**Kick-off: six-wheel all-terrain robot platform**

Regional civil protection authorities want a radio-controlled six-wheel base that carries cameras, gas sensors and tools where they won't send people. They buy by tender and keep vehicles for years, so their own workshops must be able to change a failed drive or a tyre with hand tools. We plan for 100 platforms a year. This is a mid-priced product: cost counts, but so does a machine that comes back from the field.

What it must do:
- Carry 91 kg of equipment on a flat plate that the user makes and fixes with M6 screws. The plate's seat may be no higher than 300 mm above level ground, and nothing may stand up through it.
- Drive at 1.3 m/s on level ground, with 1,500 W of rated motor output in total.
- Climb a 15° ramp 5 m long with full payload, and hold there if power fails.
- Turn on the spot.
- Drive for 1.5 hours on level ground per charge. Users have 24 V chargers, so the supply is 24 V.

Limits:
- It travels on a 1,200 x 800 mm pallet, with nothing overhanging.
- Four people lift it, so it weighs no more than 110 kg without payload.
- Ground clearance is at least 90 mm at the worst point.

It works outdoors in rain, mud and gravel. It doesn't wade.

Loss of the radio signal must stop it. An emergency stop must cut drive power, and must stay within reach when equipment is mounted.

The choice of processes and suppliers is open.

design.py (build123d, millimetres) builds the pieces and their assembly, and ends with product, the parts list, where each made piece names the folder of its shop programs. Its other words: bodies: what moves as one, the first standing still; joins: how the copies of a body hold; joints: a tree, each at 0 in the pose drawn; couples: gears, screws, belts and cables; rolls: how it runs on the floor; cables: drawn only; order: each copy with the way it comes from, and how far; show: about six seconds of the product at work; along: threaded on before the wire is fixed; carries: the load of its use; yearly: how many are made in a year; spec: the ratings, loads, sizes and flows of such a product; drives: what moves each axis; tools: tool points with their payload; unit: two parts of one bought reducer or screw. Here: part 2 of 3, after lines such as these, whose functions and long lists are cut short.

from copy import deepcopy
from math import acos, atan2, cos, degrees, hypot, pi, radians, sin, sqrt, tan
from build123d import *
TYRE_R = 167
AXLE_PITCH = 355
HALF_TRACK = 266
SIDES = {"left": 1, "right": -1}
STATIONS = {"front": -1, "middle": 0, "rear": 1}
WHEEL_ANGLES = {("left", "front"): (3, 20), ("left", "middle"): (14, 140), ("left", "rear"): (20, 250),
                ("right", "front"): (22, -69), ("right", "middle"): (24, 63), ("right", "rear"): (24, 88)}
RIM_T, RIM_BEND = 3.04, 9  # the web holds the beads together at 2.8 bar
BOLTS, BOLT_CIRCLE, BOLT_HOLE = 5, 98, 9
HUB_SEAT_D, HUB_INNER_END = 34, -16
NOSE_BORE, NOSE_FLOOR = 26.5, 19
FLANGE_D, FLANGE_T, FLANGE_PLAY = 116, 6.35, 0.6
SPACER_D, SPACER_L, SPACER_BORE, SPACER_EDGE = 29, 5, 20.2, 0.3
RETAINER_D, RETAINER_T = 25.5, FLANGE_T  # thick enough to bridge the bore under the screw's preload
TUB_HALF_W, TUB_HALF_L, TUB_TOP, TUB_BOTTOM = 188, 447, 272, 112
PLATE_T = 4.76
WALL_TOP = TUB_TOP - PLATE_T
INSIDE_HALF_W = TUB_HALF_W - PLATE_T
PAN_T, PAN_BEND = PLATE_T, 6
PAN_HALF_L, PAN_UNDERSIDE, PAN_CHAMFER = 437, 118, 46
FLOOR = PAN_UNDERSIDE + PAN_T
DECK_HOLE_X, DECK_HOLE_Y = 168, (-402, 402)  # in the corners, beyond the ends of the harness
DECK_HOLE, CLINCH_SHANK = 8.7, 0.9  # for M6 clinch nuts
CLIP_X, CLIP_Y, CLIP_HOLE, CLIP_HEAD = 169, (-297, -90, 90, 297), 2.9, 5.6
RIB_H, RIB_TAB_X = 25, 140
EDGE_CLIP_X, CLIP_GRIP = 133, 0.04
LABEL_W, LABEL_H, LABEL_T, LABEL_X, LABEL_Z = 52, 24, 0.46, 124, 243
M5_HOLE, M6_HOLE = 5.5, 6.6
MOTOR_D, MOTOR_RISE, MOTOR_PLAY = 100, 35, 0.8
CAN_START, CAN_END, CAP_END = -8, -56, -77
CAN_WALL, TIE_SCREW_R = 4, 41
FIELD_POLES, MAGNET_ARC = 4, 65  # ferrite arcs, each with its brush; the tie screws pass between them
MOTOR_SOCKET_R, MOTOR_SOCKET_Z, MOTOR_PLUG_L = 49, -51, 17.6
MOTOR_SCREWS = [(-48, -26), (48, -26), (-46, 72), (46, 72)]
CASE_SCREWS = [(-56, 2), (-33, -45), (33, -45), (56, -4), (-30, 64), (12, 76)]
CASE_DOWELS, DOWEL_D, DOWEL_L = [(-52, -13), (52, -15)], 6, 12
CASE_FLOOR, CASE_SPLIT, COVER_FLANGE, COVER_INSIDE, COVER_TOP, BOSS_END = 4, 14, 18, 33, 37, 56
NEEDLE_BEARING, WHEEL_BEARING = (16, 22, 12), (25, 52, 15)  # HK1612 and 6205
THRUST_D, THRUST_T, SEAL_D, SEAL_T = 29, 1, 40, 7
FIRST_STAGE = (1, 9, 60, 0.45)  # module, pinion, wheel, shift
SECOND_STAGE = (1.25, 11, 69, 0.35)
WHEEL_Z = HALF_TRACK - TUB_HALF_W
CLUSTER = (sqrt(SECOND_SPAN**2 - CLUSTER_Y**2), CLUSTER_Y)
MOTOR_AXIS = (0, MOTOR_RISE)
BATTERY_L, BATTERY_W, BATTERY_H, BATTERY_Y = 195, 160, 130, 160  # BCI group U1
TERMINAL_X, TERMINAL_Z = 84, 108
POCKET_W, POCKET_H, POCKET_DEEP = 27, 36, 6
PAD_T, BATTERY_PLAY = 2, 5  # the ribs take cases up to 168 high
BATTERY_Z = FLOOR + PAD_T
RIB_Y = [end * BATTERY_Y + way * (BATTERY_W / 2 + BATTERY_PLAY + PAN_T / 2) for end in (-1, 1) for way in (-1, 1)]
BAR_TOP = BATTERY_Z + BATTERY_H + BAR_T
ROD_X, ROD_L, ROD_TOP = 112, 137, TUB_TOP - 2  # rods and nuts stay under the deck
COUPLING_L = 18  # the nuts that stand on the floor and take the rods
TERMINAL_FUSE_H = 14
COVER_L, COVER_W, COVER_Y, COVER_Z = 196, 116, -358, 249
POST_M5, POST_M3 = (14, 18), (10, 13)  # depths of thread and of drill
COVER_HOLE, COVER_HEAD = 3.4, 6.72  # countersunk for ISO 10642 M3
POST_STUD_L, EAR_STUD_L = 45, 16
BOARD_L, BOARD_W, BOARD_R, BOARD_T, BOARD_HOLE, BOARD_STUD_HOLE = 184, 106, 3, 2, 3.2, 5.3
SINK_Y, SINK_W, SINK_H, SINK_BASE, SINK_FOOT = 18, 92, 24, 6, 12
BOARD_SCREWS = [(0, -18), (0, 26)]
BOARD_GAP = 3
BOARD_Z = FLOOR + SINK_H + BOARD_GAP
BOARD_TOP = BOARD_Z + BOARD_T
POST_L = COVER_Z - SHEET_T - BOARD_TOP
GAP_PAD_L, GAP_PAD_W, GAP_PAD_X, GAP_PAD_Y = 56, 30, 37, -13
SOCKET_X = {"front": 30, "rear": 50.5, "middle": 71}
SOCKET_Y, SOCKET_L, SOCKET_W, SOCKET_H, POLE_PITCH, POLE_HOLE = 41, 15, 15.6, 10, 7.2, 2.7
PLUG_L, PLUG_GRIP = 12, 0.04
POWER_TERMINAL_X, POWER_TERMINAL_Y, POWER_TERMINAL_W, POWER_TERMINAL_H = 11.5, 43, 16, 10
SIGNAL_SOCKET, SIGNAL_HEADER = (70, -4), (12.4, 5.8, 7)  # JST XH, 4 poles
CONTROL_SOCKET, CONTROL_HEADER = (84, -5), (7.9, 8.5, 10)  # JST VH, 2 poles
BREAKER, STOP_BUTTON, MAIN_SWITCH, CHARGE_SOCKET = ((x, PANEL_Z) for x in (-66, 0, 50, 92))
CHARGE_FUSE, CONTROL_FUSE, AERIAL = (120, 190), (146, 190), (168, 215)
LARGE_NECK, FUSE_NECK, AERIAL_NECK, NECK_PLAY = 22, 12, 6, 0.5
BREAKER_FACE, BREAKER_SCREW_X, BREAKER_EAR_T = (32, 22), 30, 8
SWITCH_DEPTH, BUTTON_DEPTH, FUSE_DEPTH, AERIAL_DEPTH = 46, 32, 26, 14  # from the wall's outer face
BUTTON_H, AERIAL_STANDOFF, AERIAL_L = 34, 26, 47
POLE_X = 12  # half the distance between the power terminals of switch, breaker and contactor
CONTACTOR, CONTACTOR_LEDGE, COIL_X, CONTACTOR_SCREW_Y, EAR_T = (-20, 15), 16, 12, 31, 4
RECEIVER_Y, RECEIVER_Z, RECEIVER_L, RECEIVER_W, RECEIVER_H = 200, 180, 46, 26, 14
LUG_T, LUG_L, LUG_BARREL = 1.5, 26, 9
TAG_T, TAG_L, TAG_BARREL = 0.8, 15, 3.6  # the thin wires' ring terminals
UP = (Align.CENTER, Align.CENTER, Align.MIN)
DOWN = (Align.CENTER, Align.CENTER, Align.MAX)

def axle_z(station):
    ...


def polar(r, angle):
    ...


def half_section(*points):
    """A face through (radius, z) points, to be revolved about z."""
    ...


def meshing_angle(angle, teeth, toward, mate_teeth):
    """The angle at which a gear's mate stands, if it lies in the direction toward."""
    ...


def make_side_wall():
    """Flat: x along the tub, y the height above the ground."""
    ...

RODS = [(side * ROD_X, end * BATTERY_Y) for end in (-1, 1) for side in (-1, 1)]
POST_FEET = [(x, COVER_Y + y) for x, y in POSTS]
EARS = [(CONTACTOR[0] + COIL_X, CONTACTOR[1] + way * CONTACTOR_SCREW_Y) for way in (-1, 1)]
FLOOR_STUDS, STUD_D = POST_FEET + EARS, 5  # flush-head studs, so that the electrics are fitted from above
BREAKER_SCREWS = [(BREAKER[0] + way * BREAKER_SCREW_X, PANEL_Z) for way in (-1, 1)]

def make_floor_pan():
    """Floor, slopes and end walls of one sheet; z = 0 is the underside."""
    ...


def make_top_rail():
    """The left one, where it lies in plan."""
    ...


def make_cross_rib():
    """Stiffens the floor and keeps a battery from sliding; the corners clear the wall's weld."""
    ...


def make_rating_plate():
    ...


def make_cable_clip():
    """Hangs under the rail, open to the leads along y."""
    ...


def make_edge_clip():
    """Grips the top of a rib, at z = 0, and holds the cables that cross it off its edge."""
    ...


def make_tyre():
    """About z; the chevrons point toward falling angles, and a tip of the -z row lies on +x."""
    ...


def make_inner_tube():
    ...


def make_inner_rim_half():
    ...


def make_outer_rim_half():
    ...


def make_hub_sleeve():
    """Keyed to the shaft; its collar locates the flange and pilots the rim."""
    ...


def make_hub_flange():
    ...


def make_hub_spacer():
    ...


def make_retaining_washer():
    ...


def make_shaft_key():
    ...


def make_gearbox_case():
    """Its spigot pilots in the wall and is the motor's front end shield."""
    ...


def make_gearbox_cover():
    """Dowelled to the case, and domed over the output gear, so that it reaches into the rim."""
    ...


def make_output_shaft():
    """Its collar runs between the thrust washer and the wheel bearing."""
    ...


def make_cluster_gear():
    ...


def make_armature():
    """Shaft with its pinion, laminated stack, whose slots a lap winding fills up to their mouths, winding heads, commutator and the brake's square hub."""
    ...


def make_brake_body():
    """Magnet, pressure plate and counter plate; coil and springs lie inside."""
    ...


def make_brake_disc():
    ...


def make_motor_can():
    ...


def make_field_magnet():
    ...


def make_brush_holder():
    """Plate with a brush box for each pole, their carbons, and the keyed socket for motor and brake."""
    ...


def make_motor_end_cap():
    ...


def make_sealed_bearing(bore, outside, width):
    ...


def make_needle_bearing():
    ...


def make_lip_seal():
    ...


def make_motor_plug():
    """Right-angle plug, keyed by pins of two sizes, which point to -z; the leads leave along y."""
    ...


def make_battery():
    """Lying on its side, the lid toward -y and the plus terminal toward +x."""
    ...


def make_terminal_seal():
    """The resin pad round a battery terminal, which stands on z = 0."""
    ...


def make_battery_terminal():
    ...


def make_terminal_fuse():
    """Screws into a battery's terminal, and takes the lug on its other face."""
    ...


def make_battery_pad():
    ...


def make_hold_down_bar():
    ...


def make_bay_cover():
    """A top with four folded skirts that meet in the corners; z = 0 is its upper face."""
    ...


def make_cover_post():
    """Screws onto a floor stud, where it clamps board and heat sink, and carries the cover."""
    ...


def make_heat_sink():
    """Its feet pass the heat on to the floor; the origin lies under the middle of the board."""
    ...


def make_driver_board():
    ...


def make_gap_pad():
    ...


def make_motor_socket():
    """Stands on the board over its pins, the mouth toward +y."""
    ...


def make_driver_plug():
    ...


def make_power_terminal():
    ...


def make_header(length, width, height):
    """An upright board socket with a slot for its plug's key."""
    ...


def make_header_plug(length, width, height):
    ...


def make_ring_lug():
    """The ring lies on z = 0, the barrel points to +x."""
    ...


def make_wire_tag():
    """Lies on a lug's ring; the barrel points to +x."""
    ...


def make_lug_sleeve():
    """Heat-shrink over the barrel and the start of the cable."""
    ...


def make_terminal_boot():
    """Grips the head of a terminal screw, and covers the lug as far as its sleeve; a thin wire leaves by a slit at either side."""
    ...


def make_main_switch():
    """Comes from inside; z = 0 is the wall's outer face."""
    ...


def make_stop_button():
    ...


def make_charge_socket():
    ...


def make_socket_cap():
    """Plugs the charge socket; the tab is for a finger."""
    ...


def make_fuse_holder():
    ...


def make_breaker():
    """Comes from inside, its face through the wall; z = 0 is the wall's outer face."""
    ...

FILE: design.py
def make_contactor():
    """The power terminals stand on a ledge toward -x, the coil's wires come in from +x."""
    with BuildPart() as contactor:
        Box(76, 48, CONTACTOR_LEDGE - 2, align=UP)
        fillet(contactor.edges().filter_by(Axis.Z), 5)
        with Locations((COIL_X, 0)):
            Box(18, 76, EAR_T, align=UP)
            Cylinder(23, 62, align=UP)
        fillet(contactor.edges().sort_by(Axis.Z)[-1], 4)
        with Locations((-28, -POLE_X, CONTACTOR_LEDGE), (-28, POLE_X, CONTACTOR_LEDGE)):
            Cylinder(6, 2, align=DOWN)
            Hole(2.5, 10)
        with Locations((COIL_X, -CONTACTOR_SCREW_Y), (COIL_X, CONTACTOR_SCREW_Y)):
            Hole(M5_HOLE / 2)
    return contactor.part


def make_receiver():
    with BuildPart() as receiver:
        Box(RECEIVER_L, RECEIVER_W, RECEIVER_H, align=UP)
        fillet(receiver.edges().filter_by(Axis.Z), 3)
    return receiver.part


def make_aerial():
    """Its threaded neck goes through the wall, and the stub stands upright outside; z = 0 is the wall's outer face."""
    with BuildPart() as aerial:
        Cylinder(AERIAL_NECK / 2, AERIAL_DEPTH, align=DOWN)
        Cylinder(5, AERIAL_STANDOFF + 5, align=UP)
        with Locations(Pos(Z=AERIAL_STANDOFF) * Rot(X=-90)):
            Cone(4.5, 3.5, AERIAL_L, align=UP)
        fillet(aerial.edges().sort_by(Axis.Y)[-1], 2)
    return aerial.part


# ---------------------------------------------------------------- Fasteners

def make_screw(d, length, head_d, head_h, style, key):
    """The head bears on z = 0; style is "socket", "button" or "hex"."""
    with BuildPart() as screw:
        Cylinder(d / 2, length, align=DOWN)
        chamfer(screw.edges().sort_by(Axis.Z)[0], d / 10)
        if style == "hex":
            with BuildSketch():
                RegularPolygon(head_d / 2, 6, major_radius=False)
            extrude(amount=head_h)
        else:
            rim, crown = {"socket": (0.9, 0.9), "button": (0.15, 0.5)}[style]
            revolve(half_section((0, 0), (head_d / 2, 0), (head_d / 2, rim * head_h), (crown * head_d / 2, head_h), (0, head_h)), Axis.Z)
            with BuildSketch(Plane.XY.offset(head_h)):
                RegularPolygon(key / 2, 6, major_radius=False)
            extrude(amount=-0.55 * head_h, mode=Mode.SUBTRACT)
    return screw.part


def make_countersunk_screw(d, length, head_d, key):
    """The head's face lies on z = 0."""
    with BuildPart() as screw:
        revolve(half_section((0, 0), (head_d / 2, 0), (d / 2, (d - head_d) / 2), (d / 2, d / 10 - length), (0.4 * d, -length), (0, -length)), Axis.Z)
        with BuildSketch():
            RegularPolygon(key / 2, 6, major_radius=False)
        extrude(amount=-0.44 * d, mode=Mode.SUBTRACT)
    return screw.part


def make_nut(d, flats, height, collar=0):
    """With a collar it is a nylon-insert nut."""
    with BuildPart() as nut:
        with BuildSketch():
            RegularPolygon(flats / 2, 6, major_radius=False)
        extrude(amount=height)
        if collar:
            with Locations((0, 0, height)):
                Cone(0.47 * flats, 0.4 * flats, collar, align=UP)
        Hole(d / 2)
    return nut.part


def make_washer(bore, outside, thickness):
    with BuildPart() as washer:
        Cylinder(outside / 2, thickness, align=UP)
        Hole(bore / 2)
    return washer.part


def make_clinch_nut():
    with BuildPart() as nut:
        Cylinder(5.5, 4, align=UP)
        Cylinder(DECK_HOLE / 2, CLINCH_SHANK, align=DOWN)
        Hole(3)
    return nut.part


def make_rod(d, length, align):
    with BuildPart() as rod:
        Cylinder(d / 2, length, align=align)
    return rod.part


# ---------------------------------------------------------------- Places

WASHER_T, LOCK_T = 1.6, 1.8
TURNED_OVER = Rot(X=180)
WHEELS = [(side, station) for side in SIDES for station in STATIONS]


class Drive:
    """The places of one gear motor and its wheel."""

    def __init__(self, side, station):
        self.name = f"{side} {station}"
        self.side, self.station = SIDES[side], STATIONS[station]
        self.y, self.z = self.station * AXLE_PITCH, axle_z(self.station)
        self.socket_way = self.station or 1  # along y: the motor's socket faces the nearer end of the tub
        lug_angle, valve_angle = WHEEL_ANGLES[side, station]
        shaft_angle = 90 + self.side * valve_angle
        cluster_angle = meshing_angle(shaft_angle, SECOND_STAGE[2], degrees(atan2(CLUSTER[1], CLUSTER[0])), SECOND_STAGE[1])
        toward_motor = degrees(atan2(MOTOR_RISE - CLUSTER[1], -CLUSTER[0]))
        self.case = Plane((self.side * TUB_HALF_W, self.y, self.z), (0, self.side, 0), (self.side, 0, 0)).location
        self.can = self.case * Pos(*MOTOR_AXIS) * Rot(Z=0 if self.socket_way == self.side else 180)
        self.plug = self.can * Pos(MOTOR_SOCKET_R, 0, MOTOR_SOCKET_Z) * Rot(Y=90)
        self.shaft = self.case * Rot(Z=shaft_angle)
        self.cluster = self.case * Pos(*CLUSTER) * Rot(Z=cluster_angle)
        self.armature = self.case * Pos(*MOTOR_AXIS) * Rot(Z=meshing_angle(cluster_angle, FIRST_STAGE[2], toward_motor, FIRST_STAGE[1]))
        self.wheel = self.shaft * Pos(Z=WHEEL_Z)
        self.tyre = Plane((self.side * HALF_TRACK, self.y, self.z), (0, 0, 1), (1, 0, 0)).location * Rot(Z=lug_angle)
        self.bolts = [self.wheel * Pos(*polar(BOLT_CIRCLE / 2, 360 * (n + 0.5) / BOLTS)) for n in range(BOLTS)]
        self.screws = [self.case * Pos(x, y, -PLATE_T) * TURNED_OVER for x, y in MOTOR_SCREWS]


DRIVES = [Drive(*wheel) for wheel in WHEELS]
BATTERIES = [Pos(0, -BATTERY_Y, BATTERY_Z), Pos(0, BATTERY_Y, BATTERY_Z) * Rot(Z=180)]
PLUS_POLES, MINUS_POLES = ([battery * Pos(way * TERMINAL_X, POCKET_DEEP - BATTERY_W / 2, TERMINAL_Z) * Rot(X=90) for battery in BATTERIES]
                           for way in (1, -1))
ON_POLE = Pos(Z=POCKET_DEEP + 2)
BOARD = Pos(0, COVER_Y, BOARD_TOP)
SOCKETS = [BOARD * Pos(SIDES[side] * SOCKET_X[station], SOCKET_Y) for side, station in WHEELS]
POWER_TERMINALS = [BOARD * Pos(way * POWER_TERMINAL_X, POWER_TERMINAL_Y) for way in (-1, 1)]


def on_rear_wall(spot):
    """z points out of the wall's outer face, and y up."""
    return Plane((spot[0], PAN_HALF_L, spot[1]), (-1, 0, 0), (0, 1, 0)).location


def behind(spot, x, depth):
    """A terminal on the back of a part in the rear wall: z points into the tub, and y up."""
    return Pos(spot[0] + x, PAN_HALF_L - depth, spot[1]) * Rot(X=90)


LUG_PLACES = {
    "front plus": PLUS_POLES[0] * ON_POLE * Rot(Z=8),
    "rear minus": MINUS_POLES[1] * ON_POLE * Rot(Z=172),
    "front minus": MINUS_POLES[0] * ON_POLE * Pos(Z=TERMINAL_FUSE_H) * Rot(Z=-13),
    "rear plus": PLUS_POLES[1] * ON_POLE * Rot(Z=-90),
    "breaker in": behind(BREAKER, -POLE_X, SWITCH_DEPTH) * Rot(Z=-90),
    "breaker out": behind(BREAKER, POLE_X, SWITCH_DEPTH),
    "switch in": behind(MAIN_SWITCH, -POLE_X, SWITCH_DEPTH) * Rot(Z=180),
    "switch out": behind(MAIN_SWITCH, POLE_X, SWITCH_DEPTH) * Rot(Z=-90),
    "contactor in": Pos(CONTACTOR[0] - 28, CONTACTOR[1] + POLE_X, FLOOR + CONTACTOR_LEDGE) * Rot(Z=180),
    "contactor out": Pos(CONTACTOR[0] - 28, CONTACTOR[1] - POLE_X, FLOOR + CONTACTOR_LEDGE) * Rot(Z=180),
    "driver plus": POWER_TERMINALS[0] * Pos(Z=POWER_TERMINAL_H) * Rot(Z=90),
    "driver minus": POWER_TERMINALS[1] * Pos(Z=POWER_TERMINAL_H) * Rot(Z=90),
}
BOOTED = list(LUG_PLACES)  # all, as a dropped spanner could short a bare one
TAG_PLACES = {lug: LUG_PLACES[lug] * Pos(Z=LUG_T) * Rot(Z=angle) for lug, angle in (("switch in", 90), ("switch out", 90), ("driver minus", -90))}
TERMINAL_TOPS = [place * Pos(Z=LUG_T + TAG_T * (lug in TAG_PLACES)) for lug, place in LUG_PLACES.items()]
RAILS = [Pos(Z=WALL_TOP) * Rot(Z=turn) for turn in (0, 180)]
CLIPS = [Pos(side * CLIP_X, y, WALL_TOP) for side in SIDES.values() for y in CLIP_Y]


# ---------------------------------------------------------------- Harness

MAIN_D, LEAD_D, WIRE_D, SIGNAL_D, COAX_D = 7, 4, 2, 3, 2  # 6 AWG, 12 AWG, 16 AWG, two or four cores of 22 AWG, RG178
LINK_X, LOW_LANE, HIGH_LANE = 163, 253.2, 258.2  # in the clips
LANES_X, BRAKE_LANE_X = (172.5, 177), 168.6
LINK_Z, OVER_MOTOR = 256, 262.5
RISER_Y = {"front": -180, "rear": -170, "middle": -160}  # where each pair of leads climbs, beside the front battery
RISER_Z = {"front": 200, "rear": 186, "middle": 172}
CROSSING_Y = -264  # where the leads reach the side of the tub
CHANNEL_X, CHANNEL_Z = 135, 156  # beside the batteries, over the ribs


def cable(d, colour, *corners):
    """A cable along straight runs between corners, which are rounded to over three diameters."""
    corners = [Vector(corner) for corner in corners]
    ways = [(b - a).normalized() for a, b in zip(corners, corners[1:])]
    stations = [(corners[0], ways[0])]
    for corner, before, after in zip(corners[1:], ways, ways[1:]):
        angle = radians(before.get_angle(after))
        radius = 3.2 * d
        reach = radius * tan(angle / 2)
        if angle > radians(30):
            middle = corner + (after - before).normalized() * (hypot(radius, reach) - radius)
            stations += [(corner - before * reach, before), (middle, (before + after).normalized()), (corner + after * reach, after)]
        else:
            stations += [(corner - before * (reach + d / 2), before), (corner + after * (reach + d / 2), after)]
    stations.append((corners[-1], ways[-1]))
    return {"d": d, "finish": f"{colour} plastic",
            "through": [["frame", [round(v, 2) for v in point], [round(v, 3) for v in way]] for point, way in stations]}


def out_of(lug, distance=0):
    """A point on the axis of a ring lug's barrel, so far beyond its mouth."""
    return (LUG_PLACES[lug] * Pos(LUG_L + distance, 0, LUG_BARREL / 2)).position


def out_of_tag(lug, distance=0):
    """The same for the thin wire's tag on that lug."""
    return (TAG_PLACES[lug] * Pos(TAG_L + distance, 0, TAG_BARREL / 2)).position


def tail(spot, x, depth, height):
    """From a terminal on the back of a part in the rear wall, inward and down to a height."""
    corner = behind(spot, x, depth + 8).position
    return [behind(spot, x, depth).position, corner, (corner.X, corner.Y, height)]


def motor_leads(side, station):
    """From the driver's plug up the wall, through the clips and over the can to the motor's plug: two for the motor, one for its brake."""
    drive, leads = Drive(side, station), []
    plug_y = COVER_Y + SOCKET_Y + SOCKET_L + PLUG_L
    lane_z = LOW_LANE if station == "middle" else HIGH_LANE
    way, hug, axis_z = drive.socket_way, MOTOR_D / 2 + 2.6, drive.z + MOTOR_RISE
    colours = ("red", "black")[::drive.side]
    # Diameter, colour, lane; at the driver's plug (across, up, straight length); in the bundle (up); at the motor's plug (across, out)
    for d, colour, lane, start, layer, end in ((LEAD_D, colours[0], LANES_X[0], (POLE_PITCH / 2, 3, 14), 0, (-2.5, 0)),
                                               (LEAD_D, colours[1], LANES_X[1], (-POLE_PITCH / 2, 3, 18), 4.5, (2.5, 0)),
                                               (SIGNAL_D, "black", BRAKE_LANE_X, (0, 8, 11.5), 9, (-2.5, 4.2))):
        start_x, start_z, height = SOCKET_X[station] + start[0], BOARD_TOP + start[1], RISER_Z[station] + layer
        end_x, end_y = TUB_HALF_W + MOTOR_SOCKET_Z + end[0], drive.y + way * (hug + end[1])
        run = [(start_x, plug_y, start_z), (start_x, plug_y + start[2], start_z), (CHANNEL_X, CROSSING_Y, height), (lane, CROSSING_Y, height),
               (lane, RISER_Y[station], height), (lane, RISER_Y[station], lane_z)]
        if station == "rear":
            run += [(lane, -80, lane_z), (lane, -50, OVER_MOTOR), (lane, 50, OVER_MOTOR), (lane, 80, lane_z)]
        run += [(lane, drive.y - way * 41, lane_z), (lane - 8, drive.y - way * 20, axis_z + hug), (lane - 21, drive.y + way * 22, axis_z + hug),
                (end_x - end[1], end_y, axis_z + 22), (end_x, end_y, axis_z + MOTOR_PLUG_L / 2)]
        leads.append(cable(d, colour, *[(drive.side * x, y, z) for x, y, z in run]))
    return leads


def power_cables():
    link = [(LINK_X, -200, LINK_Z - 6), (LINK_X, -120, LINK_Z), (LINK_X, -80, LINK_Z), (LINK_X, -50, OVER_MOTOR)]
    plus_y = out_of("driver plus", 29).Y
    return [
        cable(MAIN_D, "red", out_of("front plus"), out_of("front plus", 54), *link, *[(x, -y, z) for x, y, z in link[::-1]],
              out_of("rear minus", 54), out_of("rear minus")),
        cable(MAIN_D, "red", out_of("rear plus"), out_of("rear plus", 34), out_of("breaker in", 34), out_of("breaker in")),
        cable(MAIN_D, "red", out_of("breaker out"), out_of("switch in")),
        cable(MAIN_D, "red", out_of("switch out"), out_of("switch out", 34), (-85, 300, 140), (-CHANNEL_X, 272, CHANNEL_Z), (-CHANNEL_X, 62, CHANNEL_Z),
              out_of("contactor in", 56), out_of("contactor in")),
        cable(MAIN_D, "red", out_of("contactor out"), out_of("contactor out", 61), (-CHANNEL_X, -60, CHANNEL_Z), (-CHANNEL_X, plus_y, CHANNEL_Z),
              out_of("driver plus", 29), out_of("driver plus")),
        cable(MAIN_D, "black", out_of("front minus"), out_of("front minus", 71), out_of("driver minus", 34), out_of("driver minus")),
    ]


def control_wires():
    def channel(x, start, end):
        """Through the edge clips beside a battery."""
        return [(CHANNEL_X + x, y, CHANNEL_Z) for y in (start, end)]

    def under_motor(x):
        return [(CHANNEL_X + x, y, FLOOR + 20) for y in (30, -30)]

    def coil(y):
        return [(CHANNEL_X - 20, CONTACTOR[1] + y, FLOOR + 8), (CONTACTOR[0] + 38, CONTACTOR[1] + y, FLOOR + 8)]

    def to_driver(x, y, z):
        """From the front battery's channel under the motors' leads, and up to a lane over the driver's plugs."""
        return [*channel(x, -62, y + CHANNEL_X + x - 112), (112, y, 150), (90, y, z)]

    def into_cover(x, y, z, socket, header, pole=0):
        """From that lane under the rear skirt, over the capacitors and down to a plug."""
        plug = (BOARD * Pos(socket[0] + pole, socket[1], header[2] + 3)).position
        return [(x, y, z), (x, -319, z), (x, -319, 204), (plug.X, plug.Y, 204), plug]

    def receiver(end, beyond=0):
        return (INSIDE_HALF_W - RECEIVER_H / 2, RECEIVER_Y + end * (RECEIVER_L / 2 + beyond), RECEIVER_Z)

    return [
        cable(WIRE_D, "red", out_of_tag("switch out"), out_of_tag("switch out", 9), (86, 388, 150), *tail(CONTROL_FUSE, 2.5, FUSE_DEPTH, 150)[::-1]),
        cable(WIRE_D, "red", *tail(CONTROL_FUSE, -2.5, FUSE_DEPTH, 156), (90, 410, 156), *tail(STOP_BUTTON, 5, BUTTON_DEPTH, 156)[::-1]),
        cable(WIRE_D, "red", *tail(STOP_BUTTON, -5, BUTTON_DEPTH, 154), (100, 300, 154), *channel(-8, 262, 62), *coil(12)),
        cable(WIRE_D, "red", *coil(8)[::-1], *to_driver(-5, -287, 170), *into_cover(73, -287, 170, CONTROL_SOCKET, CONTROL_HEADER, -2)),
        cable(WIRE_D, "black", *coil(-12)[::-1], *to_driver(-8, -284, 172.5), *into_cover(77, -284, 172.5, CONTROL_SOCKET, CONTROL_HEADER, 2)),
        cable(WIRE_D, "red", out_of_tag("switch in"), out_of_tag("switch in", 24), (54, 403, 164), *tail(CHARGE_FUSE, 2.5, FUSE_DEPTH, 164)[::-1]),
        cable(WIRE_D, "red", *tail(CHARGE_FUSE, -2.5, FUSE_DEPTH, 172), *tail(CHARGE_SOCKET, 5, BUTTON_DEPTH, 172)[::-1]),
        cable(WIRE_D, "black", *tail(CHARGE_SOCKET, -5, BUTTON_DEPTH, 156), (110, 300, 154), *channel(-2, 262, 62), *under_motor(-2),
              *to_driver(-2, -294, 167), (35, -294, 167), out_of_tag("driver minus", 8.5), out_of_tag("driver minus")),
        cable(SIGNAL_D, "black", receiver(-1), receiver(-1, 16), *channel(4, 110, 62), *under_motor(4), *to_driver(4, -298, 176),
              *into_cover(66, -298, 176, SIGNAL_SOCKET, SIGNAL_HEADER)),
        cable(COAX_D, "black", receiver(1), receiver(1, 40), (AERIAL[0], 305, 150), *tail(AERIAL, 0, AERIAL_DEPTH, 160)[::-1]),
    ]


if __name__ == "__main__":
    side_wall, top_rail, cross_rib, cable_clip = make_side_wall(), make_top_rail(), make_cross_rib(), make_cable_clip()
    tyre, inner_tube, inner_rim, outer_rim = make_tyre(), make_inner_tube(), make_inner_rim_half(), make_outer_rim_half()
    hub_sleeve, hub_flange, hub_spacer = make_hub_sleeve(), make_hub_flange(), make_hub_spacer()
    retainer, shaft_key, edge_clip = make_retaining_washer(), make_shaft_key(), make_edge_clip()
    gearbox_case, gearbox_cover, lip_seal = make_gearbox_case(), make_gearbox_cover(), make_lip_seal()
    output_shaft, cluster_gear, armature = make_output_shaft(), make_cluster_gear(), make_armature()
    motor_can, magnet, brush_holder, end_cap = make_motor_can(), make_field_magnet(), make_brush_holder(), make_motor_end_cap()
    brake_body, brake_disc, dowel = make_brake_body(), make_brake_disc(), make_rod(DOWEL_D, DOWEL_L, DOWN)
    bearing_6205, needle_bearing = make_sealed_bearing(*WHEEL_BEARING), make_needle_bearing()
    thrust_washer = make_washer(NEEDLE_BEARING[0] + 0.2, THRUST_D, THRUST_T)
    bearing_6000, bearing_608, bearing_626 = make_sealed_bearing(10, 26, 8), make_sealed_bearing(8, 22, 7), make_sealed_bearing(6, 19, 6)
    battery, terminal_seal, battery_terminal, battery_pad = make_battery(), make_terminal_seal(), make_battery_terminal(), make_battery_pad()
    bar, cover_post, gap_pad = make_hold_down_bar(), make_cover_post(), make_gap_pad()
    motor_plug, motor_socket, driver_plug, power_terminal = make_motor_plug(), make_motor_socket(), make_driver_plug(), make_power_terminal()
    ring_lug, lug_sleeve, fuse_holder, clinch_nut = make_ring_lug(), make_lug_sleeve(), make_fuse_holder(), make_clinch_nut()
    motor_screw, shaft_screw = make_screw(6, 16, 10, 6, "socket", 5), make_screw(6, 20, 10, 6, "socket", 5)
    tie_screw, case_screw = make_screw(5, 68, 8.5, 5, "socket", 4), make_screw(5, 14, 8.5, 5, "socket", 4)
    wheel_bolt, terminal_screw = make_screw(8, 25, 13, 5.3, "hex", 13), make_screw(5, 10, 8, 3.5, "hex", 8)
    panel_screw, board_screw = make_screw(5, 12, 9.5, 2.75, "button", 3), make_screw(3, 12, 5.5, 3, "socket", 2.5)
    clip_screw, cover_screw = make_countersunk_screw(2.5, 10, CLIP_HEAD, 1.5), make_countersunk_screw(3, 10, COVER_HEAD, 2)
    wheel_nut, lock_nut, coupling_nut = make_nut(8, 13, 6.8, 2.4), make_nut(6, 10, 5.2, 1.8), make_nut(6, 10, COUPLING_L)
    panel_nut, fuse_nut, ear_nut = make_nut(LARGE_NECK, 27, 4), make_nut(FUSE_NECK, 18, 6), make_nut(5, 8, 4.7, 1.5)
    washer_m8, washer_m6 = make_washer(8.4, 16, WASHER_T), make_washer(6.4, 12, WASHER_T)
    lock_m6, lock_m5, wire_tag = make_washer(6.5, 10.8, LOCK_T), make_washer(5.4, 9, LOCK_T), make_wire_tag()
    board_spacer, post_spacer, boot = make_washer(BOARD_HOLE, 6, BOARD_GAP), make_washer(BOARD_STUD_HOLE, 9, BOARD_GAP), make_terminal_boot()
    rod, floor_screw = make_rod(6, ROD_L, DOWN), make_screw(6, 12, 10.5, 3.3, "button", 4)
    post_stud, ear_stud = make_rod(STUD_D, POST_STUD_L, UP), make_rod(STUD_D, EAR_STUD_L, UP)

    assembly = Compound(children=[
        Pos(Z=PAN_UNDERSIDE) * make_floor_pan(),  # Floor pan-1
        *[Plane((side * INSIDE_HALF_W, 0, 0), (0, side, 0), (side, 0, 0)).location * side_wall for side in SIDES.values()],  # Side wall
        *[place * top_rail for place in RAILS],  # Top rail
        *[place * Pos(DECK_HOLE_X, y) * TURNED_OVER * clinch_nut for place in RAILS for y in DECK_HOLE_Y],  # Clinch nut
        *[Pos(x, y, PAN_UNDERSIDE) * post_stud for x, y in POST_FEET],  # Post stud
        *[Pos(x, y, PAN_UNDERSIDE) * ear_stud for x, y in EARS],  # Ear stud
        *[Pos(x, y, PAN_UNDERSIDE) * TURNED_OVER * floor_screw for x, y in RODS],  # Floor screw
        *[Pos(0, y + PAN_T / 2, FLOOR) * Rot(X=90) * cross_rib for y in RIB_Y],  # Cross rib
        Pos(LABEL_X, -PAN_HALF_L, LABEL_Z) * Rot(X=90) * make_rating_plate(),  # Rating plate-1
        *[place * cable_clip for place in CLIPS],  # Cable clip
        *[place * Pos(Z=PLATE_T) * clip_screw for place in CLIPS],  # Clip screw
        *[Pos(side * EDGE_CLIP_X, y, FLOOR + RIB_H) * edge_clip for y in RIB_Y for side in SIDES.values()],  # Edge clip

        *[d.case * gearbox_case for d in DRIVES],  # Gearbox case
        *[d.case * gearbox_cover for d in DRIVES],  # Gearbox cover
        *[d.case * Pos(x, y, COVER_FLANGE) * case_screw for d in DRIVES for x, y in CASE_SCREWS],  # Gearbox screw
        *[d.case * Pos(x, y, COVER_FLANGE) * dowel for d in DRIVES for x, y in CASE_DOWELS],  # Gearbox dowel
        *[d.shaft * output_shaft for d in DRIVES],  # Output shaft
        *[d.case * Pos(Z=COVER_INSIDE) * bearing_6205 for d in DRIVES],  # Output bearing 6205
        *[d.case * Pos(Z=CASE_SPLIT - NEEDLE_BEARING[2]) * needle_bearing for d in DRIVES],  # Output bearing HK1612
        *[d.case * Pos(Z=CASE_SPLIT) * thrust_washer for d in DRIVES],  # Thrust washer
        *[d.case * Pos(Z=BOSS_END - SEAL_T) * lip_seal for d in DRIVES],  # Lip seal
        *[d.cluster * cluster_gear for d in DRIVES],  # Cluster gear
        *[d.case * Pos(*CLUSTER, z) * bearing_626 for d in DRIVES for z in (CASE_FLOOR - 6, COVER_INSIDE)],  # Cluster bearing 626
        *[d.armature * armature for d in DRIVES],  # Armature
        *[d.can * Pos(Z=CAN_START) * bearing_6000 for d in DRIVES],  # Armature bearing 6000
        *[d.can * Pos(Z=CAP_END + 3) * bearing_608 for d in DRIVES],  # Armature bearing 608
        *[d.can * motor_can for d in DRIVES],  # Motor can
        *[d.can * Rot(Z=360 * (n + 0.5) / FIELD_POLES - MAGNET_ARC / 2) * magnet for d in DRIVES for n in range(FIELD_POLES)],  # Field magnet
        *[d.can * brush_holder for d in DRIVES],  # Brush holder
        *[d.can * brake_body for d in DRIVES],  # Brake body
        *[d.armature * brake_disc for d in DRIVES],  # Brake disc
        *[d.can * end_cap for d in DRIVES],  # Motor end cap
        *[d.can * Pos(0, way * TIE_SCREW_R, -70) * TURNED_OVER * tie_screw for d in DRIVES for way in (-1, 1)],  # Tie screw
        *[place * lock_m6 for d in DRIVES for place in d.screws],  # Motor washer
        *[place * Pos(Z=LOCK_T) * motor_screw for d in DRIVES for place in d.screws],  # Motor screw
        *[d.plug * motor_plug for d in DRIVES],  # Motor plug

        *[d.wheel * Pos(Z=HUB_INNER_END - SPACER_L) * hub_spacer for d in DRIVES],  # Hub spacer
        *[d.wheel * shaft_key for d in DRIVES],  # Shaft key
        *[d.wheel * hub_sleeve for d in DRIVES],  # Hub sleeve
        *[d.wheel * Pos(Z=-RIM_T - FLANGE_T) * hub_flange for d in DRIVES],  # Hub flange
        *[d.wheel * TURNED_OVER * inner_rim for d in DRIVES],  # Inner rim half
        *[d.wheel * outer_rim for d in DRIVES],  # Outer rim half
        *[d.tyre * tyre for d in DRIVES],  # Tyre
        *[d.wheel * inner_tube for d in DRIVES],  # Inner tube
        *[place * Pos(Z=-RIM_T - FLANGE_T) * TURNED_OVER * wheel_bolt for d in DRIVES for place in d.bolts],  # Wheel bolt
        *[place * Pos(Z=RIM_T) * washer_m8 for d in DRIVES for place in d.bolts],  # Wheel washer
        *[place * Pos(Z=RIM_T + WASHER_T) * wheel_nut for d in DRIVES for place in d.bolts],  # Wheel nut
        *[d.wheel * Pos(Z=NOSE_FLOOR) * retainer for d in DRIVES],  # Retaining washer
        *[d.wheel * Pos(Z=NOSE_FLOOR + RETAINER_T) * lock_m6 for d in DRIVES],  # Shaft washer
        *[d.wheel * Pos(Z=NOSE_FLOOR + RETAINER_T + LOCK_T) * shaft_screw for d in DRIVES],  # Shaft screw

        *[place * Pos(Z=-PAD_T) * battery_pad for place in BATTERIES],  # Battery pad
        *[place * battery for place in BATTERIES],  # Battery
        *[place * terminal_seal for place in PLUS_POLES],  # Plus seal
        *[place * terminal_seal for place in MINUS_POLES],  # Minus seal
        *[place * battery_terminal for place in PLUS_POLES + MINUS_POLES],  # Battery terminal
        *[place * Pos(Z=BATTERY_H) * bar for place in BATTERIES],  # Hold-down bar
        *[Pos(x, y, FLOOR) * coupling_nut for x, y in RODS],  # Coupling nut
        *[Pos(x, y, ROD_TOP) * rod for x, y in RODS],  # Hold-down rod
        *[Pos(x, y, BAR_TOP) * washer_m6 for x, y in RODS],  # Bar washer
        *[Pos(x, y, BAR_TOP + WASHER_T) * lock_nut for x, y in RODS],  # Bar nut

        Pos(0, COVER_Y, COVER_Z) * make_bay_cover(),  # Bay cover-1
        *[Pos(x, y, COVER_Z) * cover_screw for x, y in POST_FEET],  # Cover screw
        *[Pos(x, y, BOARD_TOP) * cover_post for x, y in POST_FEET],  # Cover post

        Pos(0, COVER_Y, FLOOR) * make_heat_sink(),  # Heat sink-1
        *[Pos(side * GAP_PAD_X, COVER_Y + GAP_PAD_Y, FLOOR + SINK_H) * gap_pad for side in SIDES.values()],  # Gap pad
        *[Pos(x, COVER_Y + y, FLOOR + SINK_H) * board_spacer for x, y in BOARD_SCREWS],  # Board spacer
        *[Pos(x, y, FLOOR + SINK_H) * post_spacer for x, y in POST_FEET],  # Post spacer
        Pos(0, COVER_Y, BOARD_Z) * make_driver_board(),  # Driver board-1
        *[BOARD * Pos(x, y) * board_screw for x, y in BOARD_SCREWS],  # Board screw
        *[place * motor_socket for place in SOCKETS],  # Motor socket
        *[place * driver_plug for place in SOCKETS],  # Driver plug
        *[place * power_terminal for place in POWER_TERMINALS],  # Power terminal
        BOARD * Pos(*SIGNAL_SOCKET) * make_header(*SIGNAL_HEADER),  # Signal socket-1
        BOARD * Pos(*SIGNAL_SOCKET, 2) * make_header_plug(*SIGNAL_HEADER),  # Signal plug-1
        BOARD * Pos(*CONTROL_SOCKET) * make_header(*CONTROL_HEADER),  # Control socket-1
        BOARD * Pos(*CONTROL_SOCKET, 2) * make_header_plug(*CONTROL_HEADER),  # Control plug-1
        Plane((INSIDE_HALF_W, RECEIVER_Y, RECEIVER_Z), (0, 1, 0), (-1, 0, 0)).location * make_receiver(),  # Receiver-1
        Pos(*CONTACTOR, FLOOR) * make_contactor(),  # Contactor-1
        *[Pos(x, y, FLOOR + EAR_T) * ear_nut for x, y in EARS],  # Ear nut

        on_rear_wall(BREAKER) * make_breaker(),  # Breaker-1
        *[on_rear_wall(spot) * panel_screw for spot in BREAKER_SCREWS],  # Panel screw
        on_rear_wall(MAIN_SWITCH) * make_main_switch(),  # Main switch-1
        on_rear_wall(STOP_BUTTON) * make_stop_button(),  # Stop button-1
        on_rear_wall(CHARGE_SOCKET) * make_charge_socket(),  # Charge socket-1
        on_rear_wall(CHARGE_SOCKET) * make_socket_cap(),  # Socket cap-1

        on_rear_wall(MAIN_SWITCH) * panel_nut,  # Panel nut-1
        *[behind(spot, 0, PAN_T) * panel_nut for spot in (STOP_BUTTON, CHARGE_SOCKET)],  # Panel nut
        *[on_rear_wall(spot) * fuse_holder for spot in (CONTROL_FUSE, CHARGE_FUSE)],  # Fuse holder
        *[behind(spot, 0, PAN_T) * fuse_nut for spot in (CONTROL_FUSE, CHARGE_FUSE)],  # Fuse nut
        on_rear_wall(AERIAL) * make_aerial(),  # Aerial-1
        behind(AERIAL, 0, PAN_T) * make_nut(AERIAL_NECK, 10, 3.2),  # Aerial nut-1

        MINUS_POLES[0] * ON_POLE * make_terminal_fuse(),  # Terminal fuse-1
        *[place * ring_lug for place in LUG_PLACES.values()],  # Ring lug
        *[place * lug_sleeve for place in LUG_PLACES.values()],  # Lug sleeve
        *[LUG_PLACES[lug] * boot for lug in BOOTED],  # Terminal boot
        *[place * wire_tag for place in TAG_PLACES.values()],  # Wire tag
        *[place * lock_m5 for place in TERMINAL_TOPS],  # Terminal washer
        *[place * Pos(Z=LOCK_T) * terminal_screw for place in TERMINAL_TOPS],  # Terminal screw
    ])


# ---------------------------------------------------------------- Product

GEAR_MOTOR = "wheelchair gear motor 24 V 250 W 14 A, brushed, with case-hardened spur gearbox 41.8:1, 75 rpm, and spring brake 1 N m"
TYRE_SET = "chevron tyre 13 x 5.00-6, four-ply, with inner tube and bent valve TR87"
BATTERY = "sealed AGM lead-acid battery 12 V 35 Ah, size U1, 195 x 130 x 160"
ALUMINIUM, GLOSS_BLACK, SATIN_BLACK = "aluminium 5052-H32", "#101012 paint", "#1c1c1d paint"
GEAR_STEEL = "case-hardening steel 16MnCr5"
# The gear motor's parts: copies in each, material, finish, grams
MOTOR_PARTS = {
    "Gearbox case": (1, "aluminium A380", SATIN_BLACK, 540), "Gearbox cover": (1, "aluminium A380", SATIN_BLACK, 300),
    "Gearbox screw": (len(CASE_SCREWS), "steel", "zinc steel", 4), "Gearbox dowel": (len(CASE_DOWELS), "steel", "steel", 3),
    "Output shaft": (1, GEAR_STEEL, "steel", 740), "Output bearing 6205": (1, "steel", "steel", 128),
    "Output bearing HK1612": (1, "steel", "steel", 12), "Thrust washer": (1, "phosphor bronze", "brass", 4),
    "Lip seal": (1, "rubber NBR", "black rubber", 8), "Cluster gear": (1, GEAR_STEEL, "steel", 195),
    "Cluster bearing 626": (2, "steel", "steel", 8), "Armature": (1, "steel", "copper", 1220),
    "Armature bearing 6000": (1, "steel", "steel", 19), "Armature bearing 608": (1, "steel", "steel", 12),
    "Motor can": (1, "steel", SATIN_BLACK, 450), "Field magnet": (FIELD_POLES, "ferrite", "dark grey plastic", 63),
    "Brush holder": (1, "PA6-GF30", "black plastic", 35), "Motor end cap": (1, "aluminium A380", "aluminium", 130),
    "Brake body": (1, "steel", "zinc steel", 230), "Brake disc": (1, "phenolic laminate", "dark grey plastic", 12),
    "Tie screw": (2, "steel", "zinc steel", 12)}
WHEEL_PARTS = {"Output shaft": 1, "Hub spacer": 1, "Shaft key": 1, "Hub sleeve": 1, "Hub flange": 1, "Inner rim half": 1,
               "Outer rim half": 1, "Tyre": 1, "Inner tube": 1, "Wheel bolt": BOLTS, "Wheel washer": BOLTS, "Wheel nut": BOLTS,
               "Retaining washer": 1, "Shaft washer": 1, "Shaft screw": 1}
FROM_ABOVE, FROM_BELOW, FROM_FRONT, FROM_REAR = [0, 0, 1], [0, 0, -1], [0, -1, 0], [0, 1, 0]
STUDS = [*(f"Post stud-{n}" for n in range(1, 5)), "Ear stud-1", "Ear stud-2"]


def copies(piece, count, group=0):
    """The names of a piece's copies in one of several like groups."""
    return [f"{piece}-{group * count + n + 1}" for n in range(count)]


def made(folder, material, finish):
    return {"folder": folder, "material": material, "finish": finish}


def bought(name, material, finish, grams, threads=()):
    return {"bought": name, "material": material, "finish": finish, "grams": grams, **({"threads": list(threads)} if threads else {})}


def thread(d, pitch, x, y, start, end, male=False):
    return {"male": male, "d": d, "pitch": pitch, "from": [x, y, start], "to": [x, y, end]}


def put(names, way, travel):
    return {"put": [names] if isinstance(names, str) else names, "from": list(way), "travel": travel}


def put_along(names, *moves):
    return {"put": [names] if isinstance(names, str) else names, "path": [list(move) for move in moves]}


def tub_steps():
    steps = [{"put": ["Floor pan-1"]}, put(STUDS, FROM_BELOW, 50), put(copies("Cross rib", 4), FROM_ABOVE, 160)]
    steps += [put(f"Side wall-{n + 1}", (side, 0, 0), 30) for n, side in enumerate(SIDES.values())]
    for n, side in enumerate(SIDES):
        rail = [{"put": [f"Top rail-{n + 1}"]}, put(copies("Clinch nut", 2, n), FROM_BELOW, 10)]
        steps += [{"group": f"{side} rail", "steps": rail}, put(f"@{side} rail", FROM_ABOVE, 30)]
    steps += [put_along(copies("Cable clip", 4, n), (-side * 60, 0, 0), (0, 0, 60)) for n, side in enumerate(SIDES.values())]
    return [*steps, put(copies("Clip screw", 8), FROM_ABOVE, 30), put(copies("Edge clip", 8), FROM_ABOVE, 150), put("Rating plate-1", FROM_FRONT, 30),
            put(copies("Floor screw", 4), FROM_BELOW, 30), put(copies("Coupling nut", 4), FROM_ABOVE, 170),
            # What lies behind the rear left motor goes in before it
            put([*copies("Fuse holder", 2), "Aerial-1"], FROM_REAR, 40), put_along([*copies("Fuse nut", 2), "Aerial nut-1"], (0, -40, 0), (-100, 0, 0), (0, 0, 100))]


def motor_steps(n, drive):
    lower = [(-drive.side * 84, 0, 0), (0, 0, 25), (-drive.side * 46, 0, 0)]  # over the floor studs
    screws = [put_along(copies(piece, 2, 2 * n + pair), *moves, (0, 0, 160))
              for piece in ("Motor washer", "Motor screw") for pair, moves in enumerate((lower, [(-drive.side * 130, 0, 0)]))]
    return [put([name for piece, (count, *_) in MOTOR_PARTS.items() for name in copies(piece, count, n)], (drive.side, 0, 0), 130), *screws,
            put_along(f"Motor plug-{n + 1}", (0, drive.socket_way * 8, 0), (-drive.side * 80, 0, 0), (0, 0, 100))]


def wheel_steps(n, drive):
    out, back, k = (drive.side, 0, 0), (-drive.side, 0, 0), n + 1
    key_way = (drive.wheel * Pos(X=1)).position - drive.wheel.position
    wheel = [{"put": [f"Hub sleeve-{k}"]}, put(f"Hub flange-{k}", back, 40), put(f"Inner rim half-{k}", out, 100),
             put([f"Tyre-{k}", f"Inner tube-{k}"], out, 130), put(f"Outer rim half-{k}", out, 80),
             put(copies("Wheel bolt", BOLTS, n), back, 90), put(copies("Wheel washer", BOLTS, n), out, 80), put(copies("Wheel nut", BOLTS, n), out, 80)]
    return [put(f"Hub spacer-{k}", out, 60), put_along(f"Shaft key-{k}", key_way * 8, (drive.side * 60, 0, 0)),
            {"group": f"{drive.name} wheel", "steps": wheel}, put(f"@{drive.name} wheel", out, 130),
            put(f"Retaining washer-{k}", out, 60), put(f"Shaft washer-{k}", out, 60), put(f"Shaft screw-{k}", out, 70)]


def lug_steps(lug):
    """A sleeved lug, the tag on it, its washer and screw, and the boot over them: each along the screw, and before that from above."""
    n, place = list(LUG_PLACES).index(lug) + 1, LUG_PLACES[lug]
    axis = (place * Pos(Z=1)).position - place.position
    sleeved = [{"put": [f"Ring lug-{n}"]}, put(f"Lug sleeve-{n}", out_of(lug, 1) - out_of(lug), 30)]
    names = [f"@lug {n}", *[f"Wire tag-{k}" for k, tagged in enumerate(TAG_PLACES, 1) if tagged == lug], f"Terminal washer-{n}", f"Terminal screw-{n}",
             *[f"Terminal boot-{k}" for k, booted in enumerate(BOOTED, 1) if booted == lug]]
    return [{"group": f"lug {n}", "steps": sleeved}, *[put_along(name, axis * 15, (0, 0, 150)) for name in names]]


def electric_steps():
    def from_inside(name, travel):
        return put_along(name, (0, -travel, 0), (0, 0, 100))

    soldered = [*copies("Motor socket", 6), *copies("Power terminal", 2), "Signal socket-1", "Control socket-1"]
    board = [{"put": ["Driver board-1"]}, put(soldered, FROM_ABOVE, 20)]
    driver = [put("Heat sink-1", FROM_ABOVE, 160), put([*copies("Gap pad", 2), *copies("Board spacer", 2), *copies("Post spacer", 4)], FROM_ABOVE, 160),
              {"group": "board", "steps": board}, put("@board", FROM_ABOVE, 160), put(copies("Board screw", 2), FROM_ABOVE, 160),
              put(copies("Cover post", 4), FROM_ABOVE, 160), put_along(copies("Driver plug", 6), (0, 10, 0), (0, 0, 150)),
              put(["Signal plug-1", "Control plug-1"], FROM_ABOVE, 160)]
    wall = [put("Stop button-1", FROM_REAR, 50), from_inside("Panel nut-2", 40), put("Charge socket-1", FROM_REAR, 50),
            put_along("Panel nut-3", (0, -40, 0), (-30, 0, 0), (0, 0, 100)), put("Socket cap-1", FROM_REAR, 20),
            from_inside("Main switch-1", 40), put("Panel nut-1", FROM_REAR, 40), from_inside("Breaker-1", 70), put(copies("Panel screw", 2), FROM_REAR, 20)]
    return [*driver, *wall, put("Contactor-1", FROM_ABOVE, 160), put(copies("Ear nut", 2), FROM_ABOVE, 160), put_along("Receiver-1", (-60, 0, 0), (0, 0, 120)),
            *[step for lug in list(LUG_PLACES)[4:] for step in lug_steps(lug)], put("Bay cover-1", FROM_ABOVE, 160), put(copies("Cover screw", 4), FROM_ABOVE, 40)]


def battery_steps():
    steps = [put(copies("Hold-down rod", 4), FROM_ABOVE, 170), put(copies("Battery pad", 2), FROM_ABOVE, 160)]
    for n in (1, 2):
        block = [f"Battery-{n}", f"Plus seal-{n}", f"Minus seal-{n}", f"Battery terminal-{n}", f"Battery terminal-{n + 2}"]
        steps.append(put(block, FROM_ABOVE, 160))
    steps += [put(copies(piece, count), FROM_ABOVE, 30) for piece, count in (("Hold-down bar", 2), ("Bar washer", 4), ("Bar nut", 4))]
    steps.append(put_along("Terminal fuse-1", (0, -12, 0), (0, 0, 90)))
    return [*steps, *[step for lug in ("front minus", "rear plus", "rear minus", "front plus") for step in lug_steps(lug)]]  # the series link comes last


def drive_to(distance, seconds):
    return {"move": {"roll": distance, **{d.name: degrees(distance / TYRE_R) for d in DRIVES if d.station}}, "seconds": seconds}


SWITCH_POLES = [thread(5, 0.8, way * POLE_X, 0, -SWITCH_DEPTH, 10 - SWITCH_DEPTH) for way in (-1, 1)]

product = {
    "name": "Six-wheel all-terrain robot platform",
    "yearly": 100,
    "pieces": {
        "Floor pan": made("floor_pan", ALUMINIUM, SATIN_BLACK),
        "Side wall": made("side_wall", ALUMINIUM, SATIN_BLACK),
        "Top rail": made("top_rail", ALUMINIUM, SATIN_BLACK),
        "Cross rib": made("cross_rib", ALUMINIUM, SATIN_BLACK),
        "Rating plate": made("rating_plate", ALUMINIUM, "aluminium"),
        "Hub sleeve": made("hub_sleeve", "mild steel S235", GLOSS_BLACK),
        "Hub flange": made("hub_flange", "structural steel S355", GLOSS_BLACK),
        "Hub spacer": made("hub_spacer", "free-cutting steel 11SMnPb30", "zinc steel"),
        "Retaining washer": made("retaining_washer", "structural steel S355", "blackened steel"),
        "Inner rim half": made("inner_rim_half", "steel DC01", GLOSS_BLACK),
        "Outer rim half": made("outer_rim_half", "steel DC01", GLOSS_BLACK),
        "Hold-down bar": made("hold_down_bar", "aluminium 6061-T6", "aluminium"),
        "Battery pad": made("battery_pad", "rubber EPDM", "black rubber"),
        "Bay cover": made("bay_cover", ALUMINIUM, "#2c2c2d paint"),
        "Cover post": {**made("cover_post", "aluminium 6061-T6", "aluminium"),
                       "threads": [thread(5, 0.8, 0, 0, 0, POST_M5[0]), thread(3, 0.5, 0, 0, POST_L, POST_L - POST_M3[0])]},
        "Heat sink": made("heat_sink", "aluminium 6063-T6", "aluminium"),
        "Driver board": made("driver_board", "FR4", "green plastic"),

        **{piece: bought(GEAR_MOTOR, *rest) for piece, (_, *rest) in MOTOR_PARTS.items()},
        "Gearbox case": bought(GEAR_MOTOR, *MOTOR_PARTS["Gearbox case"][1:], [thread(6, 1, x, y, 0, CASE_SPLIT) for x, y in MOTOR_SCREWS]),
        "Output shaft": bought(GEAR_MOTOR, *MOTOR_PARTS["Output shaft"][1:], [thread(6, 1, 0, 0, WHEEL_Z + NOSE_FLOOR - 1, WHEEL_Z + NOSE_FLOOR - 19)]),
        "Tyre": bought(TYRE_SET, "rubber NR", "#19191a rubber", 2400),
        "Inner tube": bought(TYRE_SET, "rubber", "black rubber", 380),
        "Shaft key": bought("parallel key DIN 6885 A 6 x 6 x 28", "steel", "steel", 8),
        "Battery": bought(BATTERY, "ABS", "#161617 plastic", 11200),
        "Plus seal": bought(BATTERY, "resin", "#c8141e plastic", 2),
        "Minus seal": bought(BATTERY, "resin", "black plastic", 2),
        "Battery terminal": bought(BATTERY, "brass", "zinc steel", 13, [thread(5, 0.8, 0, 0, POCKET_DEEP + 2, 0)]),
        "Terminal fuse": bought("battery terminal fuse 150 A 58 V, M5", "PA6", "black plastic", 25,
                                [thread(5, 0.8, 0, 0, 0, -7, True), thread(5, 0.8, 0, 0, TERMINAL_FUSE_H, TERMINAL_FUSE_H - 9)]),
        "Breaker": bought("sealed circuit breaker 120 A 42 V DC, panel mount", "bakelite", "black plastic", 130,
                          [*SWITCH_POLES, *[thread(5, 0.8, way * BREAKER_SCREW_X, 0, -PAN_T, -PAN_T - BREAKER_EAR_T) for way in (-1, 1)]]),
        "Main switch": bought("sealed battery isolator switch 150 A 48 V", "PA6", "black plastic", 120, [thread(LARGE_NECK, 1.5, 0, 0, 0, 7, True), *SWITCH_POLES]),
        "Contactor": bought("sealed contactor 150 A, coil 24 V 4 W with suppressor", "PA6", "black plastic", 380,
                            [thread(5, 0.8, -28, way * POLE_X, CONTACTOR_LEDGE, CONTACTOR_LEDGE - 10) for way in (-1, 1)]),
        "Stop button": bought("emergency stop button 22 mm, latching, IP65, 6 A", "PA6", "red plastic", 55, [thread(LARGE_NECK, 1.5, 0, 0, 0, -16, True)]),
        "Charge socket": bought("XLR charge socket, 3 poles, 10 A, M22 panel mount", "zinc", "zinc steel", 35, [thread(LARGE_NECK, 1.5, 0, 0, 0, -16, True)]),
        "Socket cap": bought("sealing cap for XLR socket", "rubber EPDM", "black rubber", 3),
        "Fuse holder": bought("panel fuse holder with fuse 5 x 20, 8 A", "PA6", "black plastic", 8, [thread(FUSE_NECK, 1, 0, 0, 0, -12, True)]),
        "Receiver": bought("waterproof radio receiver 2.4 GHz, 5 V 0.2 W, with failsafe", "ABS", "black plastic", 15),
        "Aerial": bought("stub aerial 2.4 GHz, right-angle, M6 panel mount", "ABS", "black plastic", 12, [thread(AERIAL_NECK, 1, 0, 0, 0, -AERIAL_DEPTH, True)]),
        "Gap pad": bought("soft thermal gap pad 3.5 mm, 6 W/mK", "silicone", "light grey rubber", 14),
        "Motor socket": bought("keyed board socket, 2 poles of 30 A and 2 of 3 A", "PA6", "yellow plastic", 4),
        "Driver plug": bought("keyed plug, 2 poles of 30 A and 2 of 3 A", "PA6", "yellow plastic", 4),
        "Motor plug": bought("right-angle motor plug, 2 poles of 30 A and 2 of 3 A", "PA6", "black plastic", 6),
        "Signal socket": bought("JST XH header, 4 poles", "PA6", "white plastic", 0.4),
        "Signal plug": bought("JST XH plug, 4 poles", "PA6", "white plastic", 0.4),
        "Control socket": bought("JST VH header, 2 poles, 10 A", "PA6", "white plastic", 0.8),
        "Control plug": bought("JST VH plug, 2 poles, 10 A", "PA6", "white plastic", 0.8),
        "Power terminal": bought("board power terminal M5, 36 pins, 250 A", "brass", "zinc steel", 20, [thread(5, 0.8, 0, 0, POWER_TERMINAL_H, 0)]),
        "Ring lug": bought("ring lug 6 AWG, M5", "copper", "zinc steel", 8),
        "Lug sleeve": bought("heat-shrink sleeve with adhesive, 12 mm", "PVC", "black plastic", 0.5),
        "Terminal boot": bought("terminal boot for a 6 AWG lug", "rubber EPDM", "black rubber", 3),
        "Cable clip": bought("screw-on cable clip, tapped M2.5", "PA6", "black plastic", 2, [thread(2.5, 0.45, 0, 0, 0, -6)]),
        "Edge clip": bought("edge clip with cable tie, for plate of 3 to 6 mm", "PA6", "black plastic", 2),
        "Board spacer": bought("nylon spacer M3 x 3", "PA6", "white plastic", 0.1),
        "Post spacer": bought("aluminium spacer M5 x 3", "aluminium", "aluminium", 0.3),
        "Coupling nut": bought("coupling nut DIN 6334 M6", "steel", "zinc steel", 8, [thread(6, 1, 0, 0, 0, COUPLING_L)]),
        "Panel nut": bought("thin panel nut M22 x 1.5", "brass", "zinc steel", 8, [thread(LARGE_NECK, 1.5, 0, 0, 0, 4)]),
        "Wire tag": bought("ring terminal 16 AWG, M5", "copper", "zinc steel", 1),
        **{piece: bought(f"wedge-lock washer M{d}", "steel", "zinc steel", 0.7) for piece, d in (("Motor washer", 6), ("Shaft washer", 6), ("Terminal washer", 5))},
        # Screws, rods and posts that have neither a lock nut nor a wedge-lock washer go in with thread locker, and so do the shaft screws
        **{piece: {"bought": size} for piece, size in {
            "Motor screw": "ISO4762 M6x16", "Wheel bolt": "ISO4017 M8x25", "Wheel washer": "ISO7089 M8", "Wheel nut": "ISO7040 M8",
            "Hold-down rod": f"ROD M6x{ROD_L}", "Bar washer": "ISO7089 M6", "Bar nut": "ISO7040 M6", "Board screw": "ISO4762 M3x12",
            "Clinch nut": "CLINCH M6", "Ear nut": "ISO7040 M5", "Fuse nut": "ISO4035 M12x1", "Aerial nut": "ISO4035 M6",
            "Post stud": f"STUD M5x{POST_STUD_L}", "Ear stud": f"STUD M5x{EAR_STUD_L}",
            "Terminal screw": "ISO4017 M5x10"}.items()},
        **{piece: {"bought": size, "finish": "zinc steel"} for piece, size in {
            "Shaft screw": "ISO4762 M6x20", "Clip screw": "ISO10642 M2.5x10", "Panel screw": "ISO7380 M5x12", "Floor screw": "ISO7380 M6x12"}.items()},
        "Cover screw": {"bought": "ISO10642 M3x10", "finish": "blackened steel"},  # flush
    },
    "bodies": {
        "frame": ["Floor pan-1"],
        **{d.name: [name for piece, count in WHEEL_PARTS.items() for name in copies(piece, count, n)] for n, d in enumerate(DRIVES)},
        **{f"{d.name} cluster": [f"Cluster gear-{n + 1}"] for n, d in enumerate(DRIVES)},
        **{f"{d.name} armature": [f"Armature-{n + 1}", f"Brake disc-{n + 1}"] for n, d in enumerate(DRIVES)},
    },
    "joins": [
        # TIG fillets in the tub, whose plates are deburred by hand first; MIG on the hubs
        *[[name, "Floor pan-1", "weld"] for name in copies("Side wall", 2) + copies("Cross rib", 4) + copies("Top rail", 2)],
        *[[rib, wall, "weld"] for rib in copies("Cross rib", 4) for wall in copies("Side wall", 2)],
        *[[f"Top rail-{n}", f"Side wall-{n}", "weld"] for n in (1, 2)],
        *[[f"Hub flange-{n}", f"Hub sleeve-{n}", "weld"] for n in range(1, 7)],
        # The beads slide on, and only the tube's air then presses them onto their seats
        *[[f"Tyre-{n}", f"{half} rim half-{n}", "press"] for n in range(1, 7) for half in ("Inner", "Outer")],
        # Adhesive film; under the receiver it backs hook-and-loop tape, so that it lifts out for binding
        *[[name, "Floor pan-1", "glue"] for name in ["Rating plate-1", *copies("Battery pad", 2)]],
        ["Receiver-1", "Side wall-1", "glue"],
        *[[name, f"Cross rib-{n + 1}", "clamp"] for n in range(4) for name in copies("Edge clip", 2, n)],
        # The gap pads hold by their own tack and by the board's squeeze
        *[[name, "Heat sink-1", "glue"] for name in copies("Gap pad", 2)],
        # The batteries' terminals are potted in resin
        *[[name, f"{pole} seal-{n}", "glue"] for n in (1, 2) for pole, terminal in (("Plus", n), ("Minus", n + 2))
          for name in (f"Battery-{n}", f"Battery terminal-{terminal}")],
        # The sleeves are shrunk on by heat
        *[[f"Lug sleeve-{n}", f"Ring lug-{n}", "crimp"] for n in range(1, len(LUG_PLACES) + 1)],
        # Self-clinching: the sheet flows into a groove under their knurl, which is not drawn
        *[[name, "Floor pan-1", "press"] for name in STUDS],
        *[[name, f"Top rail-{n + 1}", "press"] for n in range(2) for name in copies("Clinch nut", 2, n)],
        # Soldered by pins through the board's holes, which are not drawn on them
        *[[name, "Driver board-1", "solder"] for name in [*copies("Motor socket", 6), *copies("Power terminal", 2), "Signal socket-1", "Control socket-1"]],
        # The plugs hold by their sprung contacts and pull out by hand
        *[[f"{plug}-{n}", f"{socket}-{n}", "press"] for n in range(1, 7) for plug, socket in (("Driver plug", "Motor socket"), ("Motor plug", "Brush holder"))],
        *[[f"{kind} plug-1", f"{kind} socket-1", "press"] for kind in ("Signal", "Control")],
        # Rubber, pushed on by hand
        *[[f"Terminal boot-{n}", f"Terminal screw-{list(LUG_PLACES).index(lug) + 1}", "press"] for n, lug in enumerate(BOOTED, 1)],
        ["Socket cap-1", "Charge socket-1", "press"],
    ],
    "joints": [{"name": d.name + part, "type": "hinge", "on": "frame", "moves": d.name + part, "at": list(place.position), "axis": [1, 0, 0]}
               for d in DRIVES for part, place in (("", d.case * Pos(Z=COVER_INSIDE)), (" cluster", d.cluster * Pos(Z=CASE_SPLIT)), (" armature", d.armature))],
    "couples": [couple for n, d in enumerate(DRIVES, 1) for couple in (
        {"follows": f"{d.name} cluster", "drive": d.name, "ratio": -SECOND_STAGE[2] / SECOND_STAGE[1],
         "between": [f"Cluster gear-{n}", f"Output shaft-{n}"], "unit": True},
        {"follows": f"{d.name} armature", "drive": f"{d.name} cluster", "ratio": -FIRST_STAGE[2] / FIRST_STAGE[1],
         "between": [f"Armature-{n}", f"Cluster gear-{n}"], "unit": True})],
    # 250 W at 3135 rpm through 41.8:1 at 82 %; the peak is the driver's limit of 27 A, measured at each motor.
    # Without power each brake holds 42 N m at its wheel; four of them hold the loaded robot on 30 degrees
    "drives": [{"joint": d.name, "by": [f"Motor can-{n}", f"Armature-{n}"], "rated": 26, "peak": 50, "speed": 450, "brake": True}
               for n, d in enumerate(DRIVES, 1)],
    # All six drive, and it steers by running its sides at different speeds. On a hard floor it rests on the middle pair and one end pair;
    "rolls": {"along": [0, -1, 0], "wheels": [[d.name, f"Tyre-{n}"] for n, d in enumerate(DRIVES, 1) if d.station == 0]},
    # The payload is on the user's deck, which lies flat on both rails and is screwed from above into their four M6 nuts
    "tools": [{"on": "Top rail-1", "at": [0, 0, TUB_TOP], "payload_kg": 91}],
    "carries": [{"on": copies("Top rail", 2), "newtons": 893}],
